Hi, the supermarket chains want a pocket-money floor toy for next year, and I'd like to give them a toy sport motorcycle: a racer with full bodywork, blue and black with a few silver details. It's for children from three up, on hard indoor floors. The child pushes it along a few times and lets go, and it carries on by itself. I want at least 3 m of run after three to five pushes at about 1 m/s, with each push adding to the last. No batteries. It has to stand up by itself, even on a surface that leans 10 degrees sideways.

Children will lean on it while they push, so count on 25 N down on the tank. They will also ram it into walls and jam the drive, and that mustn't break it. Whatever sticks out will get knocked. It may bend, but it mustn't snap off and leave a sharp stump. It has to pass EN 71-1 for over-threes. It goes in our standard window box, 200 x 80 x 115 mm inside, and may weigh 160 g at most.

We'll sell about 200,000 a year, and I need it at 1.80 euros ex works, assembled. You know the shop: we're toy moulders with a small metal parts department. There's no paint line, so any colour has to be in the part itself. Assembly is by hand at the bench, and we have no welding equipment. Can you work out a design?

The designer's answer:

**What the pushes must store**

The toy may weigh 160 g, so at 1 m/s it carries at most 0.08 J itself. Over 3 m that pays for a drag of only 0.027 N, so the run must come from a store. A wound spring is usually charged by rolling the toy backwards, needs a release in the gear train and takes nothing more once full. A flywheel is charged by the forward push, and takes more whenever the hand moves faster than its wheels already turn. I choose the flywheel and aim for 0.75 J at 1 m/s, which allows a mean drag of 0.25 N over 3 m.

For the hand I take 30 N down, above the 25 N asked. With a tyre friction of 0.67 on an 11 mm radius, the drive then sees 30 x 0.67 x 0.011 = 0.22 Nm before the tyres skid. For knocks on slender parts I take 15 N.

**Standing up and driving with the same wheels**

Two road wheels in line don't stand. Driving the rear one, 52 mm across, also turns the flywheel 52/22 times slower than a 22 mm wheel would. The energy falls by 5.6, and with the same gears and disc diameter, making that good takes a disc of about 40 g instead of 7 g. The toy would then weigh 173 g, over the limit.

So two 22 mm wheels sit side by side under the belly, 28 mm over their outer faces. They drive, and they prop the toy sideways. The rear axle is 1.2 mm higher than the front one, so the toy rests on the belly wheels and the front wheel. If all the wheels were level, moulding scatter could lift the belly wheels and lose their grip.

**Gearing up 22 times, close to the floor**

The belly axle is only 11 mm up. Three equal stages for the same ratio would need about 31 teeth on it. Even at module 0.6 that gear has a tip radius of 9.9 mm, which leaves 1.1 mm for a wall and floor clearance together. I use a small first stage and three larger ones: 15:11, 26:11, 28:11 and 30:11, or 22.4 in all. The axle gear's tip radius is 6.8 mm, and the gearbox clears the floor by 2.6 mm.

At 1 m/s the axle turns at 91 rad/s and the flywheel at 2,030 rad/s, about 19,400 rpm. A steel disc of 20 x 3.4 mm weighs 7.2 g and holds ½ x 3.6e-7 x 2,030² = 0.74 J.

The first stage has module 0.8, because it carries the most torque; the others have 0.6. A pressure angle of 25 degrees brings the undercut limit from 17 teeth down to about 11, so 11-tooth pinions work. Acetal meshes with nylon in every stage, with 0.12 mm of backlash.

**When the drive is jammed**

A stopped wheel would throw the flywheel's energy into the teeth. A slip clutch sits on the third shaft, where the torque is 8.2 times lower than on the axle. Four acetal spring fingers, 0.8 mm thick, lie in 14 notches of the nylon third gear. I estimate that they click over at 0.16 Nm on the axle, and anywhere from 0.12 to 0.23 Nm depending on friction.

**Carrying the hand's weight**

Most of the load runs from the tank through the frame into two screwed ears of the gearbox, then into the axle and the belly tyres. If one wheel takes all 30 N on its outer edge, 5 mm outside its bearing, the 1.9 mm square of the steel axle sees 150 Nmm / 0.81 mm³ = 185 MPa across its corners. On its flats, 131 MPa of bending and 154 MPa of shear from the 0.22 Nm come to about 300 MPa, below the 350 MPa or so at which drawn low-carbon wire yields. The gearbox is two acetal halves that serve as bearings and keep fingers out of the teeth. Each belly wheel is nylon with a soft TPE tyre moulded over it, so nobody stretches tyres on by hand.

**Colour without paint**

Each colour is a piece of its own. Two black ABS frame halves carry the fork, engine, swingarm, exhaust and chain as relief, and enclose the gearbox. The blue ABS pieces are two fairings, the tank cover and the tail cover. Headlights and engine caps are silver ABS. Shell walls are 1.5 mm.

Halves and fairings are drawn sideways, so vents and screw wells run across the toy. The halves may shrink unalike. Two round sockets at the handlebar therefore set them lengthwise, and the other five are slots 0.9 mm longer than wide.

The cost aim decides how the covers are held. Tank cover, seat, tail cover and handlebar hang on tabs that the frame halves trap on pegs, and the windscreen's tab is trapped between the fairings. None of them needs a screw. The cost aim also gives one wheel half for all four places, three equal gear pins and one bought screw, 2.2 x 8 mm, in all twelve places.

**Slender parts inside an 80 mm box**

Grips straight out to the sides would measure 83 mm over their tips. Swept back by 34.5 degrees, they measure 72 mm. The handlebar is polycarbonate and the mirrors are nylon, so that they bend before they break.

**Metal parts**

The flywheel disc is pressed and sintered, with bore and rim formed in one die so that it runs true. Axle, flywheel shaft and pins are headed or cut from steel wire and plated. The two wheel pins press into blind bosses of both frame halves and tie the fork legs and the swingarms together.

**Order of assembly**

1. Press disc and pinion on the flywheel shaft, and the axle gear on the axle.
2. Stand the pins in the gearbox case, add the shafts and gears, grease them, screw on the lid and push on the belly wheels.
3. Cement the road wheel halves together in pairs.
4. Lay the gearbox, wheel pins, road wheels, handlebar and covers into the right frame half. Close it with the left half and drive four screws. Cement the engine caps.
5. Cement a headlight and screw a mirror into each fairing. Fit the right fairing, the windscreen and the left fairing, and drive their four screws.

**Check against the brief**

- Run of 3 m: to be tested. The store is there; the drag is not known.
- Each push adding to the last: missed at an even 1 m/s. A push adds only while the hand moves faster than the tyres already turn. Fixed gears offer no cheap cure, so I ask the buyer: is it enough if later pushes at an even 1 m/s only make good what the flywheel has lost, and faster ones add?
- Standing at 10 degrees: to be tested. I estimate that it tips at 12, which is a thin margin.
- 25 N on the tank: to be tested. The axle holds by sum at 30 N; the tank shell and gearbox ears must be tried.
- Ramming and jamming: to be tested. The fingers are strained about 1.2% at the root, which acetal springs back from; how many clicks they last must be tried. So must the front wheel's pin and fork, since that wheel meets the wall first.
- Knocks: to be tested, and the weakest point. I estimate lasting bends from about 15 N on a mirror, 18 N on an indicator and 35 N on a grip. That is the price of slender shapes. The indicators, though, are ABS like the frame and could snap to a sharp stump, so they must shrink to low, rounded bumps, at some cost in looks.
- EN 71-1 for over-threes: to be tested. An abuse pull of 90 N would bend those parts and could tear them off, so their roots must be worked out for it before release, and nothing here makes the toy fit for under-threes.
- Box: met, at 180 x 72 x 103 mm in 200 x 80 x 115 mm.
- Mass: met, at 140 g of the 160 g allowed.
- No batteries, paint or welding: met.
- 200,000 a year: every piece but the bought screws is moulded, sintered, or headed or cut from wire; machine hours are not worked out.
- 1.80 euros: not costed. The trapped covers and the repeated pieces serve it, but 49 pieces go together by hand, so material, machine and bench time must be summed before any mould is ordered.

Two more points need first samples. The wheel pins are tight in both frame halves, so uneven shrinkage could pinch a wheel. Some solid spots of 4.5 to 5.7 mm in frame, fairings and handlebar may show sink marks.

The model that follows still has the long indicators, and it can't be released until they are cut down. The gearbox moulds also wait for the buyer's answer about the pushes.

design.py (build123d, millimetres) builds the pieces and their assembly, and ends with product, the parts list, where each made piece names the folder of its shop programs. Its other words: bodies: what moves as one, the first standing still; joins: how the copies of a body hold; joints: a tree, each at 0 in the pose drawn; couples: gears, screws, belts and cables; rolls: how it runs on the floor; order: each copy with the way it comes from, and how far; show: about six seconds of the product at work; along: threaded on before the wire is fixed; in_place: wound, tied or threaded where it sits; carries: the load of its use; yearly: how many are made in a year; spec: the ratings, loads, sizes and flows of such a product. Part 1 of 2:

FILE: design.py
"""Toy sport motorcycle with a flywheel drive."""
import math
from functools import cache

from build123d import *

# Body pieces are drawn in side view: X back from the front axle, Y up from the floor, Z out to the left of the middle plane.

WALL, DRAFT, PLAY = 1.5, math.tan(math.radians(1)), 0.1
RUN, TIGHT, SNUG = 0.2, 0.08, 0.04  # across: running fit, press fit on a knurl, push fit
LEAD_IN = 0.45  # at the mouth of a hole that a pin must find
FAR = 30  # beyond the widest panel

# Road wheels
WHEEL_R, WHEEL_W, RIM_R, SPOKE_UNDER, DISC_R = 26, 7.5, 17, 4.8, 11.5
SPOKE_PAIRS, SPOKE_SPREAD, SPOKE_POSE, SPOKE_R, SPOKE_T = 5, 13, 24, 14.3, 1.6
DISC_T, DISC_BAND, DISC_HUB_R, DISC_BOLT_R = 2.1, 1.3, 5.3, 9.8
TREAD = [(WHEEL_R, 0), (24.9, 4), (22, 6.8)]  # radius, height above the middle plane
SIDEWALL = [(19.9, WHEEL_W), (19.5, 6.9), (18.9, 6.9), (18.6, 7.3), (RIM_R + 0.4, 7.3), (RIM_R, SPOKE_UNDER), (RIM_R + 0.15, 0)]
TYRE_FLOOR, TYRE_ROOF = [(18.5, 0), (18.7, 5.5)], [(21.3, 5.4), (23.6, 3.2), (WHEEL_R - WALL, 0)]  # the hollow in the tyre
WHEEL_PEGS, WHEEL_PEG_R, WHEEL_PEG_D = 3, 21.2, 1.6  # and as many sockets
FRONT, REAR = (0, WHEEL_R), (126, WHEEL_R + 1.2)  # it stands on the belly wheels and the front wheel
WHEEL_PIN_D, WHEEL_PIN_L, WHEEL_PIN_KNURL, WHEEL_PIN_TIGHT = 2, 28, 5.8, 0.03  # barely tight on the wire, since the knurl's crests bite in
AXLE_NUT_R, AXLE_NUT_TOP = 3.4, 17.5

# Pan-head screws for plastics 2.2 x 8 (the pilots taper about their size), pegs and tabs
SCREW_D, SCREW_L, PILOT_D, CLEAR_D, WELL_D, BOSS_D, FLOOR = 2.2, 8, 1.75, 2.4, 5, 4.8, 1.3
PEG_D, PEG_L, TAB_W, TAB_T = 2, 3.2, 7, 1.4
PEG_SLOT, FRAME_CLEAR_D = 0.9, 2.8  # a slotted socket's extra length and the frame screws' coarse holes: the halves may shrink unalike
EARS, EAR_D, EAR_T = [((43.5, 15), 62), ((89.8, 22.3), 190)], 7, 1.6  # of the gearbox: screw, direction to its wall
FRAME_SCREWS = {(28, 47): 0, (107, 64): 0, **{at: EAR_T for at, _ in EARS}}  # place: what it clamps between the halves
BAR_PEGS, TANK_PEGS, SEAT_PEGS, TAIL_PEGS = [(27.2, 69.5), (32.8, 69.5)], [(50, 66), (72, 66)], [(97, 63.5)], [(124, 80.5)]
NOSE_PEG, HOLDER_PEG = (2.5, 71), (144, 61.8)
FAIRING_SCREWS = {(5.3, 61.7): 10.5, (72, 30.3): 17.2}  # place: height of the frame's boss

# Belly wheels
BELLY, BELLY_R, BELLY_IN, BELLY_W, BELLY_RIBS, TYRE_BORE = (79, 11), 11, 10, 4, 40, 15
TYRE_PITS, TYRE_PIT_R, TYRE_PIT_D, TYRE_PIT_H = 4, 8.9, 1.8, 0.5
WEB_R, WEB_T, WEB_NOTCHES, BELLY_HUB_D, BELLY_NOSE = 9, 1.6, 12, 5.4, 0.3  # the hard wheel inside the tyre

# Gears, flywheel and gearbox
PRESSURE, BACKLASH, DEDENDUM = math.radians(25), 0.12, 1.25
STAGES = [(0.8, 15, 11, 112), (0.6, 26, 11, 135), (0.6, 28, 11, 140), (0.6, 30, 11, 200)]  # module, wheel, pinion, direction to the next shaft: 22.4 to 1
SHAFTS = [BELLY]
for module, wheel, pinion, way in STAGES:
    SHAFTS.append(tuple(Vector(SHAFTS[-1]) + Vector(module * (wheel + pinion) / 2, 0).rotate(Axis.Z, way))[:2])
AXLE_D, AXLE_L, AXLE_SQUARE, SLEEVE_D, GEAR_RIM_D, GEAR_WEB = 2.6, 26, 1.9, 4.4, 6.8, 1.8
PIN_D, PIN_L, PIN_FEET, PIN_CHAMFER, HUB_D, END_FLOAT = 1.5, 17, (-8.6, -7, -7), 0.15, 3.2, 0.2
AXLE_GEAR, FIRST_GEAR, SECOND_GEAR, THIRD_GEAR = (-6.2, 0.1), (-6.4, 0.6, 4.6, 4.9), (0.3, 5.1, 6.9, 7.1), (-4.6, -2.8, -0.4)  # faces along the shafts
CLUTCH_PINION, FLYWHEEL, FLY_PINION, FLY_SHAFT = (-2, 2, 7.1), (-7.1, -3.7), (-3, 0.6), (-10.4, 8.4)
FLY_D, FLY_SEAT_D, FLY_THRUST_D, LID_BOSS_FACE, FIRST_RIM_D = 20, 1.7, 5, 5.2, 10.8
NOTCHES, NOTCH_R, CREST_R, FINGER_R, FINGER_T, NOSE_R, NOSE_D, SPIDER_W, SPIDER_FILLET = 14, 6.83, 6.42, 5.75, 0.8, 6.1, 1.4, 1.2, 0.9  # the slip clutch
CASE_IN, CASE_WALL, CASE_HUB, CASE_PLAY, SPIGOT_H, SPIGOT_TAPER = 7.6, 1.1, 9, 0.1, 4, 0.08
CASE_ROOMS = [7.15, 8.8, 9.4, 10, 10.5]  # radius round each shaft: the case clears the floor by 2.6, as the fairing does
CASE_SCREWS, CASE_SCREW_ROOM = [(61.8, 14.9), (70.8, 41.3)], 2.6
CASE_RIBS = [(SHAFTS[k], CASE_ROOMS[k], way) for k, way in ((1, 45), (3, 100), (4, 140), (4, 225))] + [(CASE_SCREWS[0], CASE_SCREW_ROOM, 235)]  # centre, radius, direction
RIB_L, RIB_T = 9, 1

# Frame. Hollow blocks: outline, height, bevel (across, high), corner
ENGINE_W = 13.5
BLOCKS = {
    "head": ([(-1, 54.2), (9.6, 52.5), (18.9, 47), (24, 43), (45, 45), (45, 78), (22.5, 78), (12, 66.5), (-1, 66)], 9.5, (1, 1), 0),
    "engine": ([(35.5, 6.5), (50, 5.6), (70, 5.6), (101, 17), (104, 44), (88, 53), (80, 66), (40, 66), (24, 60), (17.5, 48.2), (25.3, 38.4), (31, 37), (31.5, 27), (35.5, 22.5)], ENGINE_W, (0.6, 0.6), 0),
    "belly": ([(45, 9.5), (72, 6), (87.5, 7.7), (100, 14.5), (100, 19), (92, 26), (45, 26)], 16.3, (0.6, 0.6), 1.5),
    "vent": ([(13, 60.3), (29.7, 53), (38, 60.2), (25.2, 67)], 19, None, 0),
    "knee pad": ([(43, 59), (60, 51.3), (66, 49), (77.5, 52), (72, 59.5), (67.5, 65.5), (44, 66)], 18.5, (2.5, 2.2), 1.5),
    "subframe": ([(76, 42), (101, 42.8), (112, 55), (114.3, 60), (127, 75.5), (112, 78), (76, 65)], 12.5, (0.8, 0.8), 0),
    "fork": ([(-3.4, 24), (3.5, 23), (9.3, 33.5), (17.5, 41), (20.7, 46.7), (9, 53.8), (4.5, 43), (-3.6, 41)], 13.2, (1, 1), 1.2),
    "hanger": ([(92, 45.5), (100, 42.7), (121, 39.7), (124, 43.7), (108.5, 57.5)], 14.3, None, 0.8),
    "heel plate": ([(89.3, 31.8), (92.8, 31.3), (99.2, 36.5), (99.2, 40.3), (96.2, 45.6), (92.8, 45.6), (93.2, 39.6)], 18, None, 1),
    "crankcase": ([(71, 44), (78, 36), (84, 34.5), (87, 39), (85.5, 45), (78, 50), (74, 48.5)], 17, (1, 1), 1.5),
    "plate holder": ([(141, 62.5), (149.5, 62.5), (148, 68.5), (151.3, 73.4), (146, 73.4), (139.5, 70.5)], 6, (1, 1), 1),
}
# Solid reliefs: outline, height, corner
RELIEFS = {
    "caliper": ([(2, 24.5), (15, 22), (18.3, 25.5), (16.5, 30), (12.5, 34.5), (7, 33)], 11.5, 1),
    "torque arm": ([(2, 23.7), (14.5, 22.6), (16.5, 25), (13, 24.8), (2, 25.9)], 13, 0.6),
    "upper rail": ([(84.5, 58.9), (86.2, 56.7), (119.3, 69), (121.8, 73.3)], 14, 0),
    "lower rail": ([(86.5, 56), (87.8, 53.6), (112.5, 62.3), (118.5, 67.9)], 14, 0),
    "hanger foot": ([(96, 44.6), (100, 43.1), (120.7, 40.1), (123.3, 43.7), (110, 55.6), (108.6, 53), (114.5, 46.5), (113.5, 43.7), (100, 46)], 15.4, 0.6),
    "hanger strut": ([(105.5, 50.4), (112.5, 46.6), (113, 47.6), (106, 51.2)], 14.9, 0),
    "chain guard": ([(96, 20), (107, 18.2), (119, 14.8), (130, 20), (137, 35), (131, 39.3), (116, 39.6), (96, 36)], 13.2, 2),
    "swingarm": ([(101, 24.7), (113, 23), (129.3, 22.8), (131.3, 26.6), (129.3, 30.4), (112, 37.6)], 15.5, 1.5),
    "swingarm root": ([(95, 22), (102, 24.5), (114.5, 40), (107, 39.8), (100.5, 38), (95, 30)], 16.4, 2),
    "rocker": ([(83, 44.5), (85.5, 42), (89, 44.5), (91.5, 42), (92, 43.5), (89.5, 47.5), (87, 47.5)], 16, 0.8),
    "plate stay": ([(117.5, 63), (131, 66.8), (141, 67), (141, 71), (130.5, 71.2), (127, 75.5), (120, 70)], 5, 1.5),  # with gussets at its root
    "plate leg": ([(135.5, 58.4), (140, 57.6), (147, 60), (147, 63.4), (141.3, 63.4), (139.3, 60.3)], 4.5, 0.8),  # stands on the rear mudguard
    "plate": ([(142.5, 63), (151.8, 54.8), (153.3, 57), (149.8, 64)], 3.8, 0.6),
    "lamp rib": ([(142.3, 65), (146.5, 67), (146.8, 68.4), (141.8, 66.5)], 7, 0),
    "indicator": ([(146.8, 59), (150.2, 60.7), (149, 63), (146, 62)], 14, 0.6),
}
STUDS = [((11.7, 31.8), 4, 13.5), ((14.2, 27.3), 4, 13.5), ((87.5, 45), 2, 16.8), ((86, 39.7), 2, 17.8), ((84.3, 36.3), 2.2, 18.5),
         ((94.9, 40), 1.3, 18.6), ((97.7, 38.4), 1.3, 18.6), ((90.8, 32.7), 1.2, 18.5), ((94.3, 44.2), 1.8, 18.8)]  # place, diameter, height
# Recesses: outline, floor, corner
RECESSES = [([(106.5, 27.3), (123.5, 25.4), (123.5, 28.3), (111.5, 32.6)], 14.2, 0.6), ([(101.7, 31), (105.5, 31), (110, 36), (102.5, 32.8)], 15.8, 0.4),
            ([(92, 33.8), (92.8, 33.6), (95, 36.8), (94.2, 37)], 17.5, 0), ([(95.8, 41.3), (97, 41.8), (96, 43)], 17.5, 0),
            ([(130.5, 78.2), (137, 82.6), (136.3, 83.8), (130.3, 79.6)], 8.4, 0.6, DRAFT, (-0.3, 0)), ([(4.6, 24.15), (12.5, 23.45), (12.6, 24.25), (4.7, 24.95)], 12.6, 0.3)]
SWINGARM_BAR = ([(115.3, 25.8), (116.5, 25.6), (116.5, 31.4), (115.3, 31.8)], 14.8)  # across its recess
# Half-round rods: foot, direction, height of the axis, (length, radius) along it
RODS = {
    "fork leg": (FRONT, 64, 13, [(2, 2), (3.8, 2), (4, 3), (5.2, 3), (5.4, 2), (8, 2), (8.3, 3), (10.2, 3), (10.5, 2), (19.3, 2), (19.5, 2.5), (25, 2.5)]),
    "reservoir": ((82.3, 47), 90, 14.2, [(0, 2.8), (6.5, 3.3), (7.7, 2.8), (8.2, 1.9), (10.5, 1.7), (10.8, 1.2), (12.3, 1.1)]),
    "damper": ((91, 46.5), 90, 13.2, [(0, 1.4), (1.3, 1.4), (1.5, 2.1), (5.7, 2.1), (5.8, 2.3), (6.8, 2.3), (8, 1.3)]),
    "footrest": ((93.3, 45.4), 39, 14, [(0, 1.1), (15, 1.5), (18, 1.9), (18.3, 1.3), (19, 1.3), (19.2, 1.8), (20.7, 1.6)]),
}
BODY = {  # x: corners (height, width) from the underside up; the side under tank and seat, and the tail
    37.5: [(56, -5), (57, 14), (67.6, 16), (77, 11.5), (78, -5)],
    47: [(54, -5), (55, 15.5), (68.2, 17.6), (76, 15), (77, -5)],
    65: [(53, -5), (54, 15.5), (67.5, 16.8), (76, 15), (77, -5)],
    85: [(58.5, -5), (59.8, 13.3), (66.3, 14.4), (75, 10), (77, -5)],
    104: [(65.5, -5), (66.8, 13.2), (70.3, 14.7), (81, 12.7), (83, -5)],
    115: [(69.5, -5), (71, 12.8), (76, 14.8), (86.5, 12), (88.5, -5)],
    126: [(73, -5), (74.5, 10.8), (82.5, 13.2), (89, 8.8), (91.5, -5)],
    139: [(81, -5), (82.5, 6.5), (86.3, 8.8), (89.8, 5.2), (91.8, -5)],
    146: [(83.6, -5), (85.3, 4.2), (87.8, 5.8), (90, 3.3), (91.8, -5)],
    152.5: [(86.3, -5), (87.5, 1.6), (88.7, 2.7), (89.9, 1.5), (91.3, -5)],
}
DECK = [(17, 74.3), (37.5, 74.3), (44, 72.5), (64.5, 73.2), (82, 71.4), (86, 68.5), (96.5, 69.3), (108, 70.8), (111.7, 75), (112.3, 82), (114.6, 82.2), (116, 85), (123, 87.4), (141.3, 88.7), (142.5, 100), (17, 100)]
MUDGUARD, MUDGUARD_EDGE = (FRONT, 28.8, 10.5), [(-19, 51), (-16.3, 46.7), (-8, 44), (-4.5, 45.3), (0, 41), (17.5, 39.5), (24, 31.3), (31, 28.5), (31, 58), (-15, 58)]
HUGGER, HUGGER_EDGE = ((133, 22), 37.6, 11.5), [(110, 43), (119, 42.5), (139.5, 55.5), (141, 63), (110, 63)]
WHEEL_BAY, BELLY_SLOT = ([(96.8, 2), (150, 2), (150, 41), (123, 41), (112, 51.5), (104, 44.5), (96.8, 33)], 11.9), ([(66.5, 0), (102, 0), (102, 14), (66.5, 14)], 14.6)
EXHAUST, EXHAUST_W = [(86.5, 11.5), (90, 8.8), (98, 10.5), (100.5, 12.8), (97, 15.3), (89.3, 14.5)], 19
SPROCKET_R, CHAIN_FROM, CHAIN_LINKS, CHAIN_STEP = 12.5, -148, 24, 12
SPROCKET_HOLES = [(7.8, range(-120, 90, 60), 4.4, 11), (6.3, range(-90, 120, 60), 1, 13.2)]  # circle, angles, diameter, floor
SLATS, SLAT_W = [(18.5, 59.5, 5.5), (23, 57.7, 6), (27.5, 56, 5.5)], (2.2, -0.8)  # foot and run
STAY_RIB = ((115.5, 69.2), 15, 1.2)  # inside the tail
TAIL_ROOMS = [([(122.3, 66.2), (129, 68.2), (129, 70.3), (127, 72.3)], 3.4), ([(119, 72), (122.3, 72), (124.9, 75.1), (124.9, 76.5), (119, 76.5)], 10.4)]  # in the stay's root and above it
CAP, CAP_D, CAP_SEAT, CAP_PEG, CAP_GROOVES, CAP_GROOVE_R = (78.5, 40.4), 10, 19.7, 3, 7, 3.3
KNEE_GRID = [(47 + 1.6 * i + 0.8 * j, 62.6 - 1.3 * j) for j in range(7) for i in range(round(0.8 * j), 11)]

# Fairing
NOSE_END = 24
COWL = [(49, -11, 17), (56, -14.3, 18.5), (63, -15, 19.5), (70, -13, 19.8), (77, -8.5, 19), (84, -2.5, 17), (92, 5, 13.5)]  # height, tip, width
FLANK = {  # x: corners (height, width)
    -12: [(-8, -8), (-3, 0), (12, 1), (32, 2), (47, 3), (52, 3.8), (56, 2), (61, -8)],
    -7: [(-8, -8), (-3, 6), (12, 9), (32, 11), (50, 12.3), (54.5, 14.4), (59.5, 10.8), (67.5, -8)],
    2: [(-8, -8), (-3, 11), (12, 15), (32, 17.5), (55.3, 18.6), (58.3, 21.3), (64.5, 16), (74, -8)],
    14: [(-8, -8), (-3, 13), (12, 17.5), (32, 20.7), (59, 21.7), (62, 24.2), (69, 18), (78, -8)],
    28: [(-8, -8), (-3, 14.5), (12, 19), (32, 22.3), (60, 23.3), (67.3, 24.3), (73.5, 17.5), (81, -8)],
    46: [(-8, -8), (-3, 15.8), (12, 20), (30, 23), (51, 23), (60, 23), (69, 18), (81, -8)],
    72: [(-8, -8), (-3, 17.3), (12, 20.3), (28, 22), (44, 22), (54, 21), (64, 17), (81, -8)],
    106: [(-8, -8), (-3, 16), (12, 18.8), (24, 19.5), (40, 18.7), (50, 17), (60, 14), (81, -8)],
}
SCREEN_SEAM = [(-20, 70.7), (19.5, 90.3)]
FAIRING_EDGE = [(-20, 53.5), (-12.6, 53.5), (-10, 54.8), (-7, 52.7), (-2.3, 52.5), (18.7, 42.6), (29.5, 35.3), (29.6, 18), (28.6, 6.3), (40, 3.2), (53, 2.5), (64.6, 3.2), (75.4, 9.9), (83.3, 14.6),
                (101.6, 18), (102, 22.7), (95, 29), (82.8, 33), (75, 34), (71.5, 37.5), (71.3, 42), (73, 45), (43.3, 58.2), (46.8, 62), (37, 68), (29, 72.2), (20.2, 69.8), (21.2, 77), *SCREEN_SEAM[::-1]]
DIAMOND = [(15, 60.3), (29.5, 54), (36, 60.1), (25.3, 66)]
# Sunken panels: outline, floor, flank's spread, slope of the floor
PANELS = {
    "louvres": ([(36.5, 51.8), (63, 35.5), (84, 42), (84, 68), (52, 68), (42, 54.8)], 19.8, 0.55, (0, 0)),
    "wheel arch": ([(-4, 51.3), (18, 41.5), (28.3, 34), (28.3, -2), (-4, -2)], 18.3, 1.1, (0, 0.1)),
    "diamond": (DIAMOND, 21.6, 0.8, (0, 0)),
    "long scoop": ([(38, 9), (59, 9.6), (62, 12), (53, 15.5)], 19.1, 0.8, (0.015, 0.05)),
    "short scoop": ([(79, 23.5), (83, 23.7), (89.3, 26), (84, 27)], 20.3, 0.8, (0.03, 0)),
    "upper streak": ([(3, 72.5), (26, 81.5), (26, 85)], 17.3, 0.8, (0.22, -0.35)),
    "lower streak": ([(8, 70.3), (26, 72.5), (26, 74.5)], 18.9, 0.8, (0.11, 0)),
}
LOUVRES, LOUVRE, LOUVRE_STEP, LOUVRE_TIP = 4, (37.7, 48.9), (6.3, -3.85), (7.8, 3.9)
VENTS = [[(48.3, 17), (60.5, 10.8), (67.5, 11.7), (71.5, 14.4), (54.4, 18.6)], [(67, 19), (69.4, 17.8), (77, 17.2), (80.5, 19.2), (70.4, 21.1)], [(74.5, 24.4), (77.3, 23.3), (82, 24.3), (85.3, 27.7), (77.3, 26)]]
DIMPLES = [((6, 54.3), 20), ((11, 57), 21.1)]
LAMP = [(-10.4, 68.3), (-10.5, 64.4), (-8.5, 62.9), (-2.5, 68.9), (-0.2, 77.8), (-6.2, 73.1)]
LAMP_FOOT, LAMP_FLANGE = 4.5, [(-16, 61.5), (-8, 61.5), (-1.3, 68.2), (1.2, 78), (-1.2, 76), (-9.3, 67.5), (-16, 67.5)]
MIRROR_AT, MIRROR_W, MIRROR_FLANGE_T = (8.6, 81.8, 14.2), 5.4, 2.4  # the floor of the notch in which its neck lies
MIRROR_SCREW, MIRROR_PAD_Z = (MIRROR_AT[0], 78.5), 8.2  # behind the fairing
MIRROR_PAD = [(6.2, 76.1), (11, 76.1), (11, 79), (12.6, 81), (12.6, 88), (4.6, 88), (4.6, 81), (6.2, 79)]

# Covers
SCREEN = [(66, -9, 16), (74, -8.3, 15.7), (82, -6.7, 15.3), (87.5, -3.8, 14.6), (92.4, 0.4, 13.2), (97, 7, 10.5)]
SCREEN_RIM = [(x, y + rise) for (x, y), rise in zip(SCREEN_SEAM, (0.5, 0.17))]  # it sits on the fairings' drafted edge at the nose and at both ends
SCREEN_TOP = [(19.2, 93), (14, 95), (3, 96), (-20, 96)]
SCREEN_LUG_AT, SCREEN_LUG = (15.4, 85.5, 11.15), (2.4, 1.4)  # each side, inside the fairing
TANK = {  # x: crown, then (height, width) down the side
    37.5: (82.6, (82, 4), (79.5, 8.5), (66, 16)), 45: (84.3, (83.6, 5.5), (80.3, 11), (66, 19)), 64.5: (87.2, (86.2, 6), (81.3, 11.5), (66, 19.3)),
    67: (87.3, (86.3, 6.3), (82.5, 13.6), (66, 17.3)), 75: (85, (84.3, 6), (80.3, 11.5), (66, 16)), 84: (79.5, (79, 5), (76.7, 9.3), (65, 14)), 86.8: (75, (74.6, 4.5), (73, 8.5), (64, 13))}
SEAT = {87.8: (74.3, (73.2, 7.8), (64, 13.5)), 95: (75.2, (73.2, 9.8), (64, 15)), 103: (77.8, (74, 12), (64, 15.5)), 109: (81.3, (77.8, 12.5), (64, 15.5)), 116: (86, (85.3, 11.3), (64, 15.3))}
SEAT_RIM = [(80, 90), *DECK[4:10], (112.5, 90)]
TAIL = {112.8: (85, (84.3, 7.5), (78, 16)), 119: (89, (88, 7), (80, 16)), 129: (91.2, (90.4, 5.8), (83, 13.5)), 141: (91, (90.4, 3.3), (85, 8.3))}

# Handlebar and mirror
BAR_AT, BAR_SWEEP = (24.3, 77.8, 3.5), 34.5
BAR_SLOTS, BAR_SLOT_W, BAR_KEY, BAR_KEY_T, BAR_KEY_W = [(11.5, 9), (30, 12)], 1.6, (27, 72.6), 3, 12.6  # cored slots (middle, length) and the cross web
BAR_ROOT, BAR_DEEP = [(0, 1.6), (4.5, 3.6), (12.5, 2.9), (13, 3.1), (17.5, 3.1)], 3.1  # round above, a channel below
BAR = [(17, 2.55), (23.5, 2.55), (24.3, 2.9), (25.5, 3.3), (26.7, 3.3), (28, 2.9), (28.8, 2.3), (32.5, 2.3), (33.2, 3.2), (34.7, 3.2), (35.3, 2.3), (37.5, 2.3), (38.2, 1.7)]
YOKE = [(22.8, -5), (25, -7.5), (31, -7.5), (36.8, -3.5), (36.8, 3.5), (31, 7.5), (25, 7.5), (22.8, 5)]
YOKE_TOP = [(20, 85.7), (27, 85.4), (40, 82)]
YOKE_NUTS = [(26, 4.2), (26, -4.2), (31, 0)]

BRAKE_POT, BRAKE_POT_D, BRAKE_POT_H = (15.3, 0), 4, 3.8  # on each switch block
MIRROR_RAKE, MIRROR_LAND = -0.58, 1.2  # of its back
MIRROR_DROP = 6.5  # of its flange
# the foot, at back and front, as far as the neck under the windscreen; its lower edge is level
MIRROR_FOOT = ([(1.9, 0), (2.5, 5.5), (2.5, 9.6), (-0.6, 7.5), (-0.6, 4.6), (-1.4, 3.6)], [(0.5, 0.05), (1, 5.5), (1, 7.7), (-0.5, 7), (-0.5, 3.3), (-1.35, 1.7)])
# outline of the back, outline of the front, height and rake of the front
MIRROR_STALK = ([(0.3, 4), (2, 4), (3.6, 6), (9, 9.7), (8.2, 13.9), (0.3, 7.8)], [(0.5, 5), (1.2, 5), (2.6, 6.9), (8.4, 10.8), (7.9, 13.1), (0.5, 7.3)], 2.8, -0.68)
MIRROR_HEAD = ([(6.8, 9.7), (12.5, 7.4), (18.3, 11.4), (19.4, 18.4), (18.4, 21.1), (11, 18.6), (6.8, 13.7)],
               [(11.6, 11.2), (13.2, 8.7), (17.6, 11.9), (18.5, 17.4), (18, 18.8), (13, 15.7), (11.6, 13.9)], 4, -0.73)
MIRROR_POCKET = [(12.7, 11.1), (13.7, 10), (16.8, 12.3), (17.1, 14.7), (15.7, 14.4)]


def inset(outline, by):
    """The outline with each side moved in."""
    points = [Vector(p) for p in outline]
    turn = math.copysign(by, by * sum(a.cross(b).Z for a, b in zip(points, points[1:] + points[:1])))
    sides = [(b - a).normalized() for a, b in zip(points[-1:] + points, points + points[:1])]
    return [p + Vector(0, 0, turn).cross(u + v) / (1 + u.dot(v)) for p, u, v in zip(points, sides, sides[1:])]


def ring(points, corner):
    """A closed wire through the points, rounded at the corners."""
    if not corner:
        return Wire.make_polygon(points)
    toward = lambda p, q: p + (q - p) * min(corner / (q - p).length, 0.45)
    bends = [(toward(b, a), b, toward(b, c)) for a, b, c in zip(points[-1:] + points, points, points[1:] + points[:1])]
    return Wire([edge for a, b in zip(bends, bends[1:] + bends[:1]) for edge in (Edge.make_bezier(*a), Edge.make_line(a[2], b[0]))])


def form(outline, steps, corner=0, slope=(0, 0), about=None):
    """A solid through the outline, set in at each height: steps are (inset, height). The heights may slope."""
    about = about or sum(map(Vector, outline), Vector()) / len(outline)
    rings = [[p + (0, 0, z + (p - about).dot(Vector(slope))) for p in inset(outline, by)] for by, z in steps]
    return Solid.make_loft([ring(points, corner) for points in rings], ruled=True)


def block(outline, top, bevel=None, corner=0, wall=0, foot=-1):
    """A drafted block that stands on the middle plane; with wall, the room inside it."""
    across, high = (v / 2 if wall else v for v in bevel or (0, 0))
    steps = [(wall - DRAFT * (top - foot - high), foot - wall), (wall, top - wall - high), (wall + across, top - wall)]
    return form(outline, steps if bevel else steps[:2], corner)


def pocket(outline, floor, corner=0, spread=DRAFT, slope=(0, 0), depth=8, wall=0):
    """What a drafted pocket takes away; with wall, the bulge behind it."""
    return form(outline, [(-wall * (math.hypot(1, spread) - spread), floor - wall), (-wall * math.hypot(1, spread) - spread * depth, floor + depth)], corner, slope)


def post(at, d, tip, root, draft=DRAFT):
    """A round boss, peg or hole, d across at its tip and wider toward its root."""
    axis = Plane((*at, tip), z_dir=(0, 0, root - tip))
    return Solid.make_cone(d / 2, d / 2 + draft * abs(root - tip), abs(root - tip), axis) if draft else Solid.make_cylinder(d / 2, abs(root - tip), axis)


def oblong(at, d, tip, root, draft=DRAFT):
    """A boss or socket like a post, but drawn out along the frame."""
    ends = [(tip, d), (root, d + 2 * draft * abs(root - tip))]
    return Solid.make_loft([Pos(*at, z) * SlotCenterToCenter(PEG_SLOT, width).wire() for z, width in ends], ruled=True)


def lead_in(at, d, face):
    """The countersink of a hole that runs up from the face."""
    return post(at, d, face + LEAD_IN, face - PLAY, 1)


def rod(profile):
    """A turned shape along X, from (length, radius) pairs."""
    return Solid.revolve(Face(Wire.make_polygon([(profile[0][0], 0), *profile, (profile[-1][0], 0)])), 360, Axis.X).rotate(Axis.X, -90)


def pedestal(profile):
    """What a rod lies on, so that the mould has no undercut beside it."""
    edge = [(x + 0.1 * (k == len(profile) - 1) - 0.1 * (k == 0), r + 0.15) for k, (x, r) in enumerate(profile)]
    return Pos(0, 0, -1.1) * across(edge + [(x, -r) for x, r in edge[::-1]], 2.8)


def dish(centre, radius, top, wall=0):
    """A disc with a round rim: the shape of a mudguard."""
    with BuildPart() as disc:
        with BuildSketch(Plane.XZ):
            SlotOverall(2 * (radius - wall), 2 * (top - wall))
            split(bisect_by=Plane.YZ)
        revolve(axis=Axis.Z)
    return Pos(centre) * Rot(0, 0, -90) * disc.part


def even(rows, count=14):
    """Sections at even steps, on smooth curves through the given ones."""
    xs, given, out = list(rows), list(rows.values()), {}
    rates = [[(q - p) / (b - a) for p, q in zip(rows[a], rows[b])] for a, b in zip(xs, xs[1:])]
    slopes = [[(p + q) / 2 for p, q in zip(a, b)] for a, b in zip(rates[:1] + rates, rates + rates[-1:])]
    for i in range(count + 1):
        x = xs[0] + (xs[-1] - xs[0]) * i / count
        k = max(j for j in range(len(xs) - 1) if xs[j] <= x)
        step = xs[k + 1] - xs[k]
        t = (x - xs[k]) / step
        out[x] = [a + (b - a) * t * t * (3 - 2 * t) + (p * (1 - t) - q * t) * step * t * (1 - t) for a, b, p, q in zip(given[k], given[k + 1], slopes[k], slopes[k + 1])]
    return out


def hull(rows, corner, wall=0, lean=(0, 0), faceted=False):
    """A body lofted along X through sections of (height, width); its ends lean in. With wall, the room inside it."""
    rows = {x: [Vector(p) for p in row] for x, row in rows.items()}
    rows = rows if faceted else even(rows)
    xs, sections, rings = list(rows), list(rows.values()), []
    for k, section in enumerate(sections):
        a, b, end = max(k - 1, 0), min(k + 1, len(xs) - 1), (k == 0) - (k == len(xs) - 1)
        steep = [math.hypot(1, (q - p).dot((n - s).normalized()) / (xs[b] - xs[a])) for p, q, s, n in zip(sections[a], sections[b], section, inset(section, 1))]
        points = [s + (n - s) * min(f, 1.8) for s, n, f in zip(section, inset(section, wall), steep)]
        rings.append(ring([Vector(xs[k] + end * (wall + (p - section[0]).dot(Vector(lean))), p.X, p.Y) for p in points], corner))
    return Solid.make_loft(rings, faceted)


def prow(rows, wall=0):
    """A nose lofted upward through level sections (height, tip, width), open to the rear; with wall, the room inside it."""
    rings = []
    for k, (y, tip, width) in enumerate(rows):
        a, b = rows[max(k - 1, 0)], rows[min(k + 1, len(rows) - 1)]
        tip, width = tip + wall * math.hypot(1, (b[1] - a[1]) / (b[0] - a[0])), width - wall * math.hypot(1, (b[2] - a[2]) / (b[0] - a[0]))
        side = [(NOSE_END + wall, width), (tip + 0.3 * (NOSE_END - tip), width), (tip - 0.25 * (NOSE_END - tip), 0.35 * width)]
        curve = Edge.make_bezier(*((x, y, z) for x, z in side), *((x, y, -z) for x, z in side[::-1]))
        rings.append(Wire([curve, Edge.make_line(curve @ 1, curve @ 0)]))
    return Solid.make_loft(rings)


def across(outline, width=2 * FAR, corner=0):
    """The outline drawn right across the middle plane."""
    return Solid.extrude(Face(ring([Vector(*p, -width / 2) for p in outline], corner)), (0, 0, width))


def polar(centre, radius, angle):
    return centre[0] + radius * math.cos(math.radians(angle)), centre[1] + radius * math.sin(math.radians(angle))


def square(centre, length, height):
    return [(centre[0] + i * length / 2, centre[1] + j * height / 2) for i, j in ((-1, -1), (1, -1), (1, 1), (-1, 1))]


# ---- Frame

def case_outline(grow):
    """The gearbox's room, grown all round: one band round the gears and the upper screw."""
    circles = [(Vector(at), r + grow) for at, r in zip((*SHAFTS[:2], CASE_SCREWS[1], *SHAFTS[3:]), (*CASE_ROOMS[:2], CASE_SCREW_ROOM, *CASE_ROOMS[3:]))]
    ways = [math.degrees(math.atan2((q - p).Y, (q - p).X) - math.acos((r - s) / (q - p).length)) for (p, r), (q, s) in zip(circles, circles[1:] + circles[:1])]
    arcs = [Edge.make_three_point_arc(*(polar(tuple(p), r, a + f * ((b - a) % 360)) for f in (0, 0.5, 1))) for (p, r), a, b in zip(circles, ways[-1:] + ways, ways)]
    return Wire([edge for a, b in zip(arcs, arcs[1:] + arcs[:1]) for edge in (a, Edge.make_line(a @ 1, b @ 0))])


def case_block(grow, top, foot=0):
    return Solid.make_loft([Pos(0, 0, foot) * case_outline(grow + DRAFT * (top - foot)), Pos(0, 0, top) * case_outline(grow)], ruled=True)


def deck(wall=0):
    return form(DECK, [(7 * DRAFT - wall, -7), (-FAR * DRAFT - wall, FAR)])


@cache
def frame_form():
    """What both frame halves show outside."""
    with BuildPart() as frame:
        add([hull(BODY, 1, lean=(0, 0.03)), *(block(*sizes) for sizes in BLOCKS.values())])
        add([dish(*MUDGUARD) & block(MUDGUARD_EDGE, 12, corner=1.5), dish(*HUGGER) & block(HUGGER_EDGE, 13, corner=1.5)])
        add([block(outline, top, corner=corner) for outline, top, corner in RELIEFS.values()])
        add([Pos(*foot, z) * Rot(0, 0, way) * part for foot, way, z, profile in RODS.values() for part in (rod(profile), pedestal(profile))])
        add([post(at, d, top, 10) for at, d, top in STUDS])
        add(block([polar(FRONT, AXLE_NUT_R, a) for a in range(0, 360, 60)], AXLE_NUT_TOP, (0.4, 0.4), 0.4, foot=8))
        add([post(FRONT, 7.6, 14.5, 8), post(CAP, CAP_D + 1.6, CAP_SEAT, 12), block(EXHAUST, EXHAUST_W, (0.5, 0.5), 1.5)])
        # sprocket with its chain
        add(post(REAR, 2 * SPROCKET_R - 1, 13.8, 10))
        with BuildSketch(Plane.XY.offset(11.7)):
            with Locations(REAR):
                with PolarLocations(SPROCKET_R - 0.9, CHAIN_LINKS, CHAIN_FROM, CHAIN_LINKS * CHAIN_STEP):
                    SlotOverall(3.2, 2)
                    with Locations((-0.7, 0)):
                        Rectangle(1.4, 2.8)
        extrude(amount=3)
        add([post(polar(REAR, r, a), d, floor, 14.6) for r, angles, d, floor in SPROCKET_HOLES for a in angles], mode=Mode.SUBTRACT)
        # slats behind the diamond vent, and the knee pad's grip
        add([form([Vector(x, y) + p for p in ((0, 0), SLAT_W, Vector(SLAT_W) + (run, run), (run, run))], [(0, 18.5), (0.5, 20.2)]) for x, y, run in SLATS])
        add([form(square(at, 1, 0.9), [(0, 18.4), (0.2, 18.75)]) for at in KNEE_GRID])
        add([pocket(*sizes) for sizes in RECESSES], mode=Mode.SUBTRACT)
        add(block(*SWINGARM_BAR, foot=13))
        add([pocket(inset(EXHAUST, 1.4), 16.6, 1), deck()], mode=Mode.SUBTRACT)
        add([post(at, BOSS_D, top, 8) for at, top in FAIRING_SCREWS.items()])
        add([post(at, PILOT_D - PLAY, top - SCREW_L, top + 1, 0.6 * DRAFT) for at, top in FAIRING_SCREWS.items()], mode=Mode.SUBTRACT)
        add(post(CAP, CAP_PEG, 14, FAR, 0), mode=Mode.SUBTRACT)
        split(bisect_by=Plane.XY)
    return frame.part


@cache
def frame_room():
    """The hollow that both frame halves have."""
    with BuildPart() as room:
        add([hull({x: BODY[x] for x in list(BODY)[:-1]}, 1, WALL, (0, 0.03)), *(block(outline, top, bevel, 0, WALL) for outline, top, bevel, _ in BLOCKS.values())])
        add([deck(WALL), pocket(WHEEL_BAY[0], -3, depth=FAR, wall=WALL)], mode=Mode.SUBTRACT)
        add([dish(*MUDGUARD, WALL), dish(*HUGGER, WALL), block(*WHEEL_BAY), block(*BELLY_SLOT), post(CAP, CAP_D - 1.4, CAP_SEAT - WALL, -1)])
        add(block(square((RODS["reservoir"][0][0], 52), 3, 4.5), 15, (0.8, 0.8)))
        add([across(square((x, y + 6), TAB_W + 4 * PLAY, 10), TAB_T + 2 * PLAY) for x, y in BAR_PEGS + TANK_PEGS + SEAT_PEGS + TAIL_PEGS])
        add(across(square(BAR_KEY, BAR_KEY_T + RUN, 6), BAR_KEY_W + 2 * RUN))
        add([post(at, BOSS_D, WHEEL_W + 0.3, FAR) for at in (FRONT, REAR)], mode=Mode.SUBTRACT)
        add([post(at, WHEEL_PIN_D - WHEEL_PIN_TIGHT, WHEEL_PIN_L / 2, 0, 0) + lead_in(at, WHEEL_PIN_D - WHEEL_PIN_TIGHT, WHEEL_W + 0.3) for at in (FRONT, REAR)])
        add([block(outline, top, corner=0.6) for outline, top in TAIL_ROOMS])
        add([post(at, BOSS_D, top - SCREW_L + 0.7, FAR) for at, top in FAIRING_SCREWS.items()], mode=Mode.SUBTRACT)
        add(post(CAP, CAP_PEG + 2.4, 15.2, FAR), mode=Mode.SUBTRACT)
        add(pocket(square(*STAY_RIB), -3, depth=FAR), mode=Mode.SUBTRACT)
        # ribs that set the gearbox in place and steady its sides
        seat, rib = case_block(CASE_WALL + CASE_PLAY, CASE_IN + CASE_WALL + CASE_PLAY), pocket(square((RIB_L / 2, 0), RIB_L, RIB_T), 5.5, depth=FAR)
        add([Pos(polar(at, r, way)) * Rot(0, 0, way) * rib - seat for at, r, way in CASE_RIBS], mode=Mode.SUBTRACT)
    return room.part


def pegged(at, left, shape=post):
    """Bosses that hold a tab between them: a socket of that shape on the left, a peg on the right."""
    stop = TAB_T / 2 + PLAY
    return shape(at, PEG_D + 2.4, stop, FAR) - shape(at, PEG_D + PLAY / 2, 10, 0, 0.6 * DRAFT) if left else post(at, PEG_D + 1.4, stop, FAR) + post(at, PEG_D, -PEG_L, 1, 0)


def screw_well(at, hole=CLEAR_D):
    return post(at, WELL_D, FLOOR, FAR) + post(at, hole, -1, 2, 0)


def frame_parts(left):
    """A frame half's form, its room and its pegs. The screws go in from the right, and two of them clamp the gearbox's ears."""
    pegs = BAR_PEGS + TANK_PEGS + SEAT_PEGS + TAIL_PEGS
    bosses = [post(at, BOSS_D, 0, FAR) - post(at, PILOT_D - PLAY, 10.5, -1, 0.6 * DRAFT) if left else post(at, WELL_D + 2.4, gap, FAR) for at, gap in FRAME_SCREWS.items()]
    # round sockets at the handlebar set the halves lengthwise; the others are slots, which only keep them level
    room = frame_room().cut(*bosses, *(pegged(at, left, post if at in BAR_PEGS else oblong) for at in pegs))
    if left:
        return frame_form(), room + oblong(HOLDER_PEG, PEG_D + PLAY / 2, PEG_L + RUN, -1, 0.6 * DRAFT), []
    wells = [Pos(0, 0, gap) * screw_well(at, FRAME_CLEAR_D) for at, gap in FRAME_SCREWS.items()]
    return frame_form().cut(*wells), room, [post(at, PEG_D, -PEG_L, 1, 0) for at in (*pegs, HOLDER_PEG)]


def shell(outside, room, extras):
    with BuildPart() as piece:
        add(outside)
        add(room, mode=Mode.SUBTRACT)
        if extras:
            add(extras)
    return piece.part


def make_frame_left():
    return shell(*frame_parts(True))


def make_frame_right():
    return mirror(shell(*frame_parts(False)), Plane.XY)  # the right side is the mirror of the left


# ---- Fairing

def fairing_skin(wall=0):
    with BuildPart() as skin:
        add([prow(COWL, wall), hull(FLANK, 9, wall)])
        add([pocket(outline, floor, 1.5, spread, slope, 6, wall) for outline, floor, spread, slope in PANELS.values()], mode=Mode.SUBTRACT)
    return skin.part


@cache
def fairing_form():
    with BuildPart() as fairing:
        add(fairing_skin())
        add(form(FAIRING_EDGE, [(-20 * DRAFT, 0), (10 * DRAFT, FAR)], 1.6), mode=Mode.INTERSECT)
        add(pocket(inset(DIAMOND, 0.3), 18, 1.2), mode=Mode.SUBTRACT)
        add([pocket(outline, 16, 1.5) for outline in VENTS], mode=Mode.SUBTRACT)
        add([post(at, 1.2, floor, floor + 2, 0.5) for at, floor in DIMPLES], mode=Mode.SUBTRACT)
        for k in range(LOUVRES):
            root, step = Vector(LOUVRE) + Vector(LOUVRE_STEP) * k, Vector(LOUVRE_STEP).normalized()
            foot = [root - step * 1.8 + (0, 0, 19.5), root + step * 1.8 + (0, 0, 19.5), root + (0, 0, 22.6)]
            add(Solid.make_loft([Wire.make_polygon(foot), Vertex(root + LOUVRE_TIP + (0, 0, 19.7))]))
        add([Pos(0, 0, top) * screw_well(at) for at, top in FAIRING_SCREWS.items()], mode=Mode.SUBTRACT)
        add(pocket(square((MIRROR_AT[0], MIRROR_AT[1] + 5), MIRROR_W + PLAY, 10), MIRROR_PAD_Z - PLAY, spread=0.6 * DRAFT, depth=12), mode=Mode.SUBTRACT)
    return fairing.part


def lamp_outline(grow, corner=1.2):
    return form(LAMP, [(-grow - 22 * DRAFT, -1), (-grow, 21)], corner)


def fairing_parts(left):
    """A fairing's form, its room and its peg."""
    with BuildPart() as room:
        add(fairing_skin(WALL))
        add([post(at, WELL_D + 2.4, top, FAR) for at, top in FAIRING_SCREWS.items()], mode=Mode.SUBTRACT)
        add([pocket(MIRROR_PAD, MIRROR_PAD_Z, 1, depth=12), pegged(NOSE_PEG, left)], mode=Mode.SUBTRACT)
        add([lamp_outline(0), post(MIRROR_SCREW, PILOT_D - PLAY, MIRROR_PAD_Z - MIRROR_FLANGE_T + SCREW_L + 0.6, 5, 0.6 * DRAFT)])
    return fairing_form(), room.part, [] if left else [post(NOSE_PEG, PEG_D, -PEG_L, 1, 0)]


def make_fairing_left():
    return shell(*fairing_parts(True))


def make_fairing_right():
    return mirror(shell(*fairing_parts(False)), Plane.XY)

def headlight_parts():
    """The lens fills its window from inside; its flange is cemented behind the nose."""
    lens, flange = prow(COWL, 0.2) & lamp_outline(-0.25), prow(COWL, WALL + 0.05) & block(LAMP_FLANGE, 20, corner=1)
    return split(lens + flange, Plane.XY.offset(LAMP_FOOT)), prow(COWL, WALL + 1.15), []


@cache
def make_headlight_left():
    return shell(*headlight_parts())


def make_headlight_right():
    return mirror(make_headlight_left(), Plane.XY)


# ---- Covers

def tabs(pegs, body):
    """Tabs that hang from a cover, each with an eye for a peg."""
    blades = [Pos(x, y - 3) * Rot(-90, 0, 0) * pocket(square((0, 0), TAB_W - 0.4, TAB_T - 0.1), 0, spread=DRAFT / 2, depth=35) for x, y in pegs]
    return [(blade & body) - post(at, PEG_D + RUN, -2, 2, 0) for blade, at in zip(blades, pegs)]


def cover_parts(rows, corner, pegs, rim=DECK, faceted=False):
    sides = {x: [*side, (55, side[-1][1] + 2)] for x, (_, *side) in rows.items()}
    sections = {x: [(rows[x][0], 0), *side, *((y, -z) for y, z in side[::-1])] for x, side in sides.items()}
    body = lambda wall: hull(sections, corner, wall, (0.06, 0), faceted)
    return body(0) & across(rim), body(WALL), tabs(pegs, body(WALL / 2))


def tank_parts():
    return cover_parts(TANK, 0.8, TANK_PEGS, faceted=True)


def seat_parts():
    return cover_parts(SEAT, 1.5, SEAT_PEGS, SEAT_RIM)


def tail_parts():
    return cover_parts(TAIL, 2, TAIL_PEGS)


def screen_parts():
    """An upright land blunts the top edge. The nose peg holds it down on the fairings, and a lug each side keeps it in line."""
    room, core = prow(SCREEN, WALL), prow(SCREEN, WALL / 2)
    land = Solid.extrude(section(room, Plane.ZX.offset(SCREEN_TOP[-1][1] - 1.1)).face(), (0, 3, 0))
    lug = Pos(SCREEN_LUG_AT) * Rot(-90, 0, 0) * pocket(square((0, 0), *SCREEN_LUG), 0, depth=8) & core
    return prow(SCREEN) & across(SCREEN_RIM + SCREEN_TOP), room + land, [*tabs([NOSE_PEG], core), lug, mirror(lug, Plane.XY)]


def make_tank():
    return shell(*tank_parts())


def make_seat():
    return shell(*seat_parts())


def make_tail_cover():
    return shell(*tail_parts())


def make_windscreen():
    return shell(*screen_parts())


# ---- Road wheels, handlebar and trim

def make_wheel_half():
    """Two alike are cemented into a wheel, pegs in sockets."""
    pegs, sockets = ([polar((0, 0), WHEEL_PEG_R, (360 * k + way * 90) / WHEEL_PEGS) for k in range(WHEEL_PEGS)] for way in (1, -1))
    with BuildPart() as wheel:
        with BuildSketch(Plane.XZ):
            with BuildLine():
                ThreePointArc(*TREAD)
                Polyline(TREAD[-1], *SIDEWALL, *TYRE_FLOOR, TYRE_ROOF[0])
                ThreePointArc(*TYRE_ROOF)
                Line(TYRE_ROOF[-1], TREAD[0])
            make_face()
        revolve(axis=Axis.Z)
        # twin spokes
        with BuildSketch(Plane.XY.offset(SPOKE_UNDER)):
            for spread in (-SPOKE_SPREAD, SPOKE_SPREAD):
                with PolarLocations(SPOKE_R, SPOKE_PAIRS, spread):
                    Trapezoid(3.8, 6.8, 84, rotation=90)
        extrude(amount=SPOKE_T)
        # brake disc with its bolts, and the hub
        with BuildSketch(Plane.XY.offset(SPOKE_UNDER)):
            Circle(DISC_R)
            with BuildSketch(mode=Mode.SUBTRACT) as windows:
                Circle(DISC_R - DISC_BAND)
                Circle(DISC_HUB_R, mode=Mode.SUBTRACT)
                with PolarLocations(8, SPOKE_PAIRS, -SPOKE_SPREAD):
                    Rectangle(8, 2.6, mode=Mode.SUBTRACT)
                fillet(windows.vertices(), 1.6)
        extrude(amount=DISC_T)
        add(post((0, 0), 2 * DISC_R - 0.4, 0, SPOKE_UNDER) - post((0, 0), 2 * (DISC_R - DISC_BAND) + PLAY, SPOKE_UNDER, 0))
        add([post(polar((0, 0), DISC_BOLT_R, 360 * k / SPOKE_PAIRS - SPOKE_SPREAD), 2, 7.3, 6) for k in range(SPOKE_PAIRS)])
        add([post((0, 0), BOSS_D, 0, 5), post((0, 0), BOSS_D, WHEEL_W, 5)])
        add([post(at, 3.4, 0, 6) for at in pegs + sockets])
        add([post(at, WHEEL_PEG_D - PLAY, -3, 0, 0) for at in pegs])
        add([post(at, WHEEL_PEG_D, 4.5, 0, 0) for at in sockets], mode=Mode.SUBTRACT)
        Hole((WHEEL_PIN_D + RUN) / 2)
    return wheel.part


def handlebar_parts():
    """The yoke with both grips, fixed straight ahead. A cross web ties the grips and is keyed into the frame, and two pegs hold it down; it is cored from below."""
    upright, arms = Rot(-90, 0, 0), [Pos(BAR_AT[0], BAR_AT[1], way * BAR_AT[2]) * Rot(0, way * (BAR_SWEEP - 90), 0) for way in (1, -1)]
    yoke = lambda wall: upright * form(YOKE, [(0.8 * wall + 0.07, DECK[0][1] - 4 * wall), (wall, BAR_AT[1]), (wall + 0.8, 88)], 1) & across([(20, 60), *((x, y - wall) for x, y in YOKE_TOP), (40, 60)])
    channel = lambda x, r: Wire.make_polygon([(x, 0, r), (x, -BAR_DEEP, r - 0.2), (x, -BAR_DEEP, 0.2 - r), (x, 0, -r)], close=False)
    root = Solid.make_loft([Wire([Edge.make_three_point_arc((x, 0, -r), (x, r, 0), (x, 0, r)), *channel(x, r).edges()]) for x, r in BAR_ROOT], ruled=True)
    with BuildPart() as bar:
        add([yoke(0), *(arm * part for arm in arms for part in (root, rod(BAR)))])
        add([upright * post(at, 2.8, 90.3 - 0.15 * at[0], 83.5) for at in YOKE_NUTS])
        add([arm * upright * post(BRAKE_POT, BRAKE_POT_D, BRAKE_POT_H, 1) for arm in arms])
    slots = [arm * upright * block(square((at, 0), length, BAR_SLOT_W), 0.8, foot=-5) for arm in arms for at, length in BAR_SLOTS]
    web = Pos(BAR_KEY) * upright * pocket(square((0, 0), BAR_KEY_T, BAR_KEY_W), 0, spread=0.6 * DRAFT, depth=14) & yoke(WALL / 2)
    return bar.part, yoke(WALL).fuse(*slots), [web, *tabs(BAR_PEGS, yoke(WALL / 2) + across(square((30, 69.5), 14, 12)))]


def make_handlebar():
    return shell(*handlebar_parts())


def mirror_hole(d=CLEAR_D, end=0):
    """Through the mirror's flange, to so far beyond its face."""
    return Pos(MIRROR_PAD_Z - MIRROR_AT[2], MIRROR_SCREW[1] - MIRROR_AT[1]) * rod([(-FAR, d / 2), (end, d / 2)])


@cache
def make_mirror_left():
    """Tough, so that it bends before it breaks. X runs out from the fairing, Y up and Z forward."""
    raked = lambda outline, height, rake: ring([Vector(x, y, height + rake * x) for x, y in outline], 0.4)
    pad = MIRROR_PAD_Z - MIRROR_AT[2]
    seat = pad - MIRROR_FLANGE_T

    def foot(outline, z, by=0):
        """The neck runs in over the fairing's edge, and the flange hangs behind it, where a screw holds it."""
        flange = [(seat + by, outline[-1][1]), (seat + by, by - MIRROR_DROP), (pad - by, by - MIRROR_DROP), (pad - by, by)]
        return Wire.make_polygon([(x, y, z) for x, y in outline + flange])

    with BuildPart() as piece:
        add(Solid.make_loft([foot(MIRROR_FOOT[0], -MIRROR_W / 2), foot(MIRROR_FOOT[0], -MIRROR_LAND), foot(MIRROR_FOOT[1], MIRROR_W / 2, PLAY / 2)], ruled=True))
        for back, front, height, rake in (MIRROR_STALK, MIRROR_HEAD):
            add(Solid.make_loft([raked(back, -MIRROR_LAND, MIRROR_RAKE), raked(back, 0, MIRROR_RAKE), raked(front, height, rake)], ruled=True))
        add(form(MIRROR_POCKET, [(0.15, height - 1.1), (0, height + 1)], 0.8, (rake, 0), (0, 0)), mode=Mode.SUBTRACT)
        add(form(MIRROR_HEAD[0], [(1.7, -2), (1.8, 0.3 - MIRROR_LAND)], 0.6, (MIRROR_RAKE, 0), (0, 0)), mode=Mode.SUBTRACT)  # the sunken face of the mirror
        add(mirror_hole(), mode=Mode.SUBTRACT)
    return piece.part


def make_mirror_right():
    return mirror(make_mirror_left(), Plane.YZ)


def make_engine_cap():
    with BuildPart() as cap:
        add(post((0, 0), CAP_D, WALL, 0))
        fillet(cap.edges().sort_by(Axis.Z)[-1], 0.6)
        with BuildSketch(Plane.XY.offset(WALL)):
            with PolarLocations(CAP_GROOVE_R, CAP_GROOVES, 90):
                SlotOverall(2, 0.6)
        extrude(amount=-0.3, mode=Mode.SUBTRACT)
        add(post((0, 0), CAP_PEG - PLAY, -4, 0, 0))  # peg, cemented into the frame
    return cap.part


# ---- Drive

def square_bar(side, low, high):
    return Pos(0, 0, (low + high) / 2) * across(square((0, 0), side, side), high - low)


@cache
def make_belly_wheel():
    """Its blind square takes the axle, and the frame's wall, just beyond its nose, keeps it on. Z = 0 is the tyre's inner face."""
    with BuildPart() as wheel:
        with BuildSketch(Plane.XY.offset(BELLY_W / 2)):
            Circle(WEB_R)
            with PolarLocations(WEB_R, WEB_NOTCHES):
                Circle(1, mode=Mode.SUBTRACT)
        extrude(amount=WEB_T / 2, both=True)
        add([post((0, 0), BELLY_HUB_D, end, BELLY_W / 2) for end in (CASE_HUB + END_FLOAT - BELLY_IN, BELLY_W + BELLY_NOSE)])
        add(square_bar(AXLE_SQUARE - SNUG, -2, AXLE_L / 2 - BELLY_IN), mode=Mode.SUBTRACT)
    return wheel.part


def make_belly_tyre():
    """Moulded over the wheel's notched rim."""
    with BuildPart() as tyre:
        with BuildSketch():
            Circle(BELLY_R - 0.6)
            with PolarLocations(BELLY_R - 0.5, BELLY_RIBS):
                Trapezoid(1.3, 1, 72, rotation=-90)
        extrude(amount=BELLY_W)
        Hole(TYRE_BORE / 2)
        with Locations((0, 0, BELLY_W)), PolarLocations(TYRE_PIT_R, TYRE_PITS, 45):
            Hole(TYRE_PIT_D / 2, TYRE_PIT_H)
        add(make_belly_wheel(), mode=Mode.SUBTRACT)
    return tyre.part


def teeth(stage, pinion):
    """Involute teeth with round roots; at this pressure angle the small pinions need no undercut."""
    module, count = STAGES[stage][0], STAGES[stage][1 + pinion]
    pitch = module * count / 2
    base, root, tip = pitch * math.cos(PRESSURE), pitch - DEDENDUM * module, pitch + module
    involute = lambda r: math.sqrt(max((r / base) ** 2 - 1, 0)) - math.acos(min(base / r, 1))
    half = lambda r: math.degrees((module * math.pi - BACKLASH) / (4 * pitch) + involute(pitch) - involute(r))
    foot, edges = root + 0.35 * module, []
    start = max(base, foot)
    for k in range(count):
        at = lambda r, way, tooth=k: polar((0, 0), r, 360 * tooth / count + way * half(r))
        edges += [Edge.make_three_point_arc(*(at(r, way) for r in (start, (start + tip) / 2, tip))) for way in (-1, 1)]
        edges += [Edge.make_line(at(tip, -1), at(tip, 1)), Edge.make_three_point_arc(at(foot, 1), at(root, 0, k + 0.5), at(foot, -1, k + 1))]
        edges += [Edge.make_line(at(foot, way), at(start, way)) for way in (-1, 1) if base > foot]
    return Face(Wire(edges))


def gear(faces, bore, *rims):
    """Rims one above the other, between the faces."""
    with BuildPart() as piece:
        for rim, low, high in zip(rims, faces, faces[1:]):
            with BuildSketch(Plane.XY.offset(low)):
                add(rim)
            extrude(amount=high - low)
        Hole(bore / 2)
    return piece.part


def hub():
    return Face(Wire.make_circle(HUB_D / 2))


def make_axle_gear():
    """The square drives it, between the axle's shoulder and the gearbox case, in which its sleeve runs."""
    low, high = AXLE_GEAR
    with BuildPart() as piece:
        add(gear(AXLE_GEAR, AXLE_SQUARE - PLAY, teeth(0, False)))
        add(post((0, 0), GEAR_RIM_D, high - GEAR_WEB, low), mode=Mode.SUBTRACT)
        add(post((0, 0), SLEEVE_D, -CASE_HUB, high, 0))
        add(square_bar(AXLE_SQUARE - SNUG, -CASE_HUB, high), mode=Mode.SUBTRACT)
    return piece.part


def make_first_gear():
    web, top = FIRST_GEAR[1] + GEAR_WEB, FIRST_GEAR[2]
    with BuildPart() as piece:
        add(gear(FIRST_GEAR, PIN_D + RUN, teeth(0, True), teeth(1, False), hub()))
        add(post((0, 0), FIRST_RIM_D, web, top) - post((0, 0), HUB_D + 1, top, web), mode=Mode.SUBTRACT)
    return piece.part


def make_second_gear():
    return gear(SECOND_GEAR, PIN_D + RUN, teeth(1, True), teeth(2, False), hub())


def make_clutch_pinion():
    """Four thin, tall spring fingers, two each way, lie in the notches of the third gear. They click over at about 0.16 Nm on the axle, and so spare the teeth."""
    reach = 90 - 180 / NOTCHES
    with BuildSketch() as spider:
        for way in (0, 180):
            SlotArc(Edge.make_circle(FINGER_R, start_angle=way - reach, end_angle=way + reach), FINGER_T)
            with Locations([polar((0, 0), NOSE_R, way + side * reach) for side in (1, -1)]):
                Circle(NOSE_D / 2)
        Rectangle(2 * FINGER_R, SPIDER_W)
        Circle(HUB_D / 2 + 0.6)
        fillet([corner for corner in spider.vertices() if abs(corner.Y) < SPIDER_W], SPIDER_FILLET)
    return gear(CLUTCH_PINION, PIN_D + RUN, spider.sketch, teeth(2, True))


def make_third_gear():
    notches = [polar((0, 0), (NOTCH_R, CREST_R)[k % 2], 180 * k / NOTCHES) for k in range(2 * NOTCHES)]
    with BuildPart() as piece:
        add(gear(THIRD_GEAR, PIN_D + RUN, hub(), teeth(3, False)))
        add(pocket(notches, CLUTCH_PINION[0], 0.25, spread=0), mode=Mode.SUBTRACT)
    return piece.part
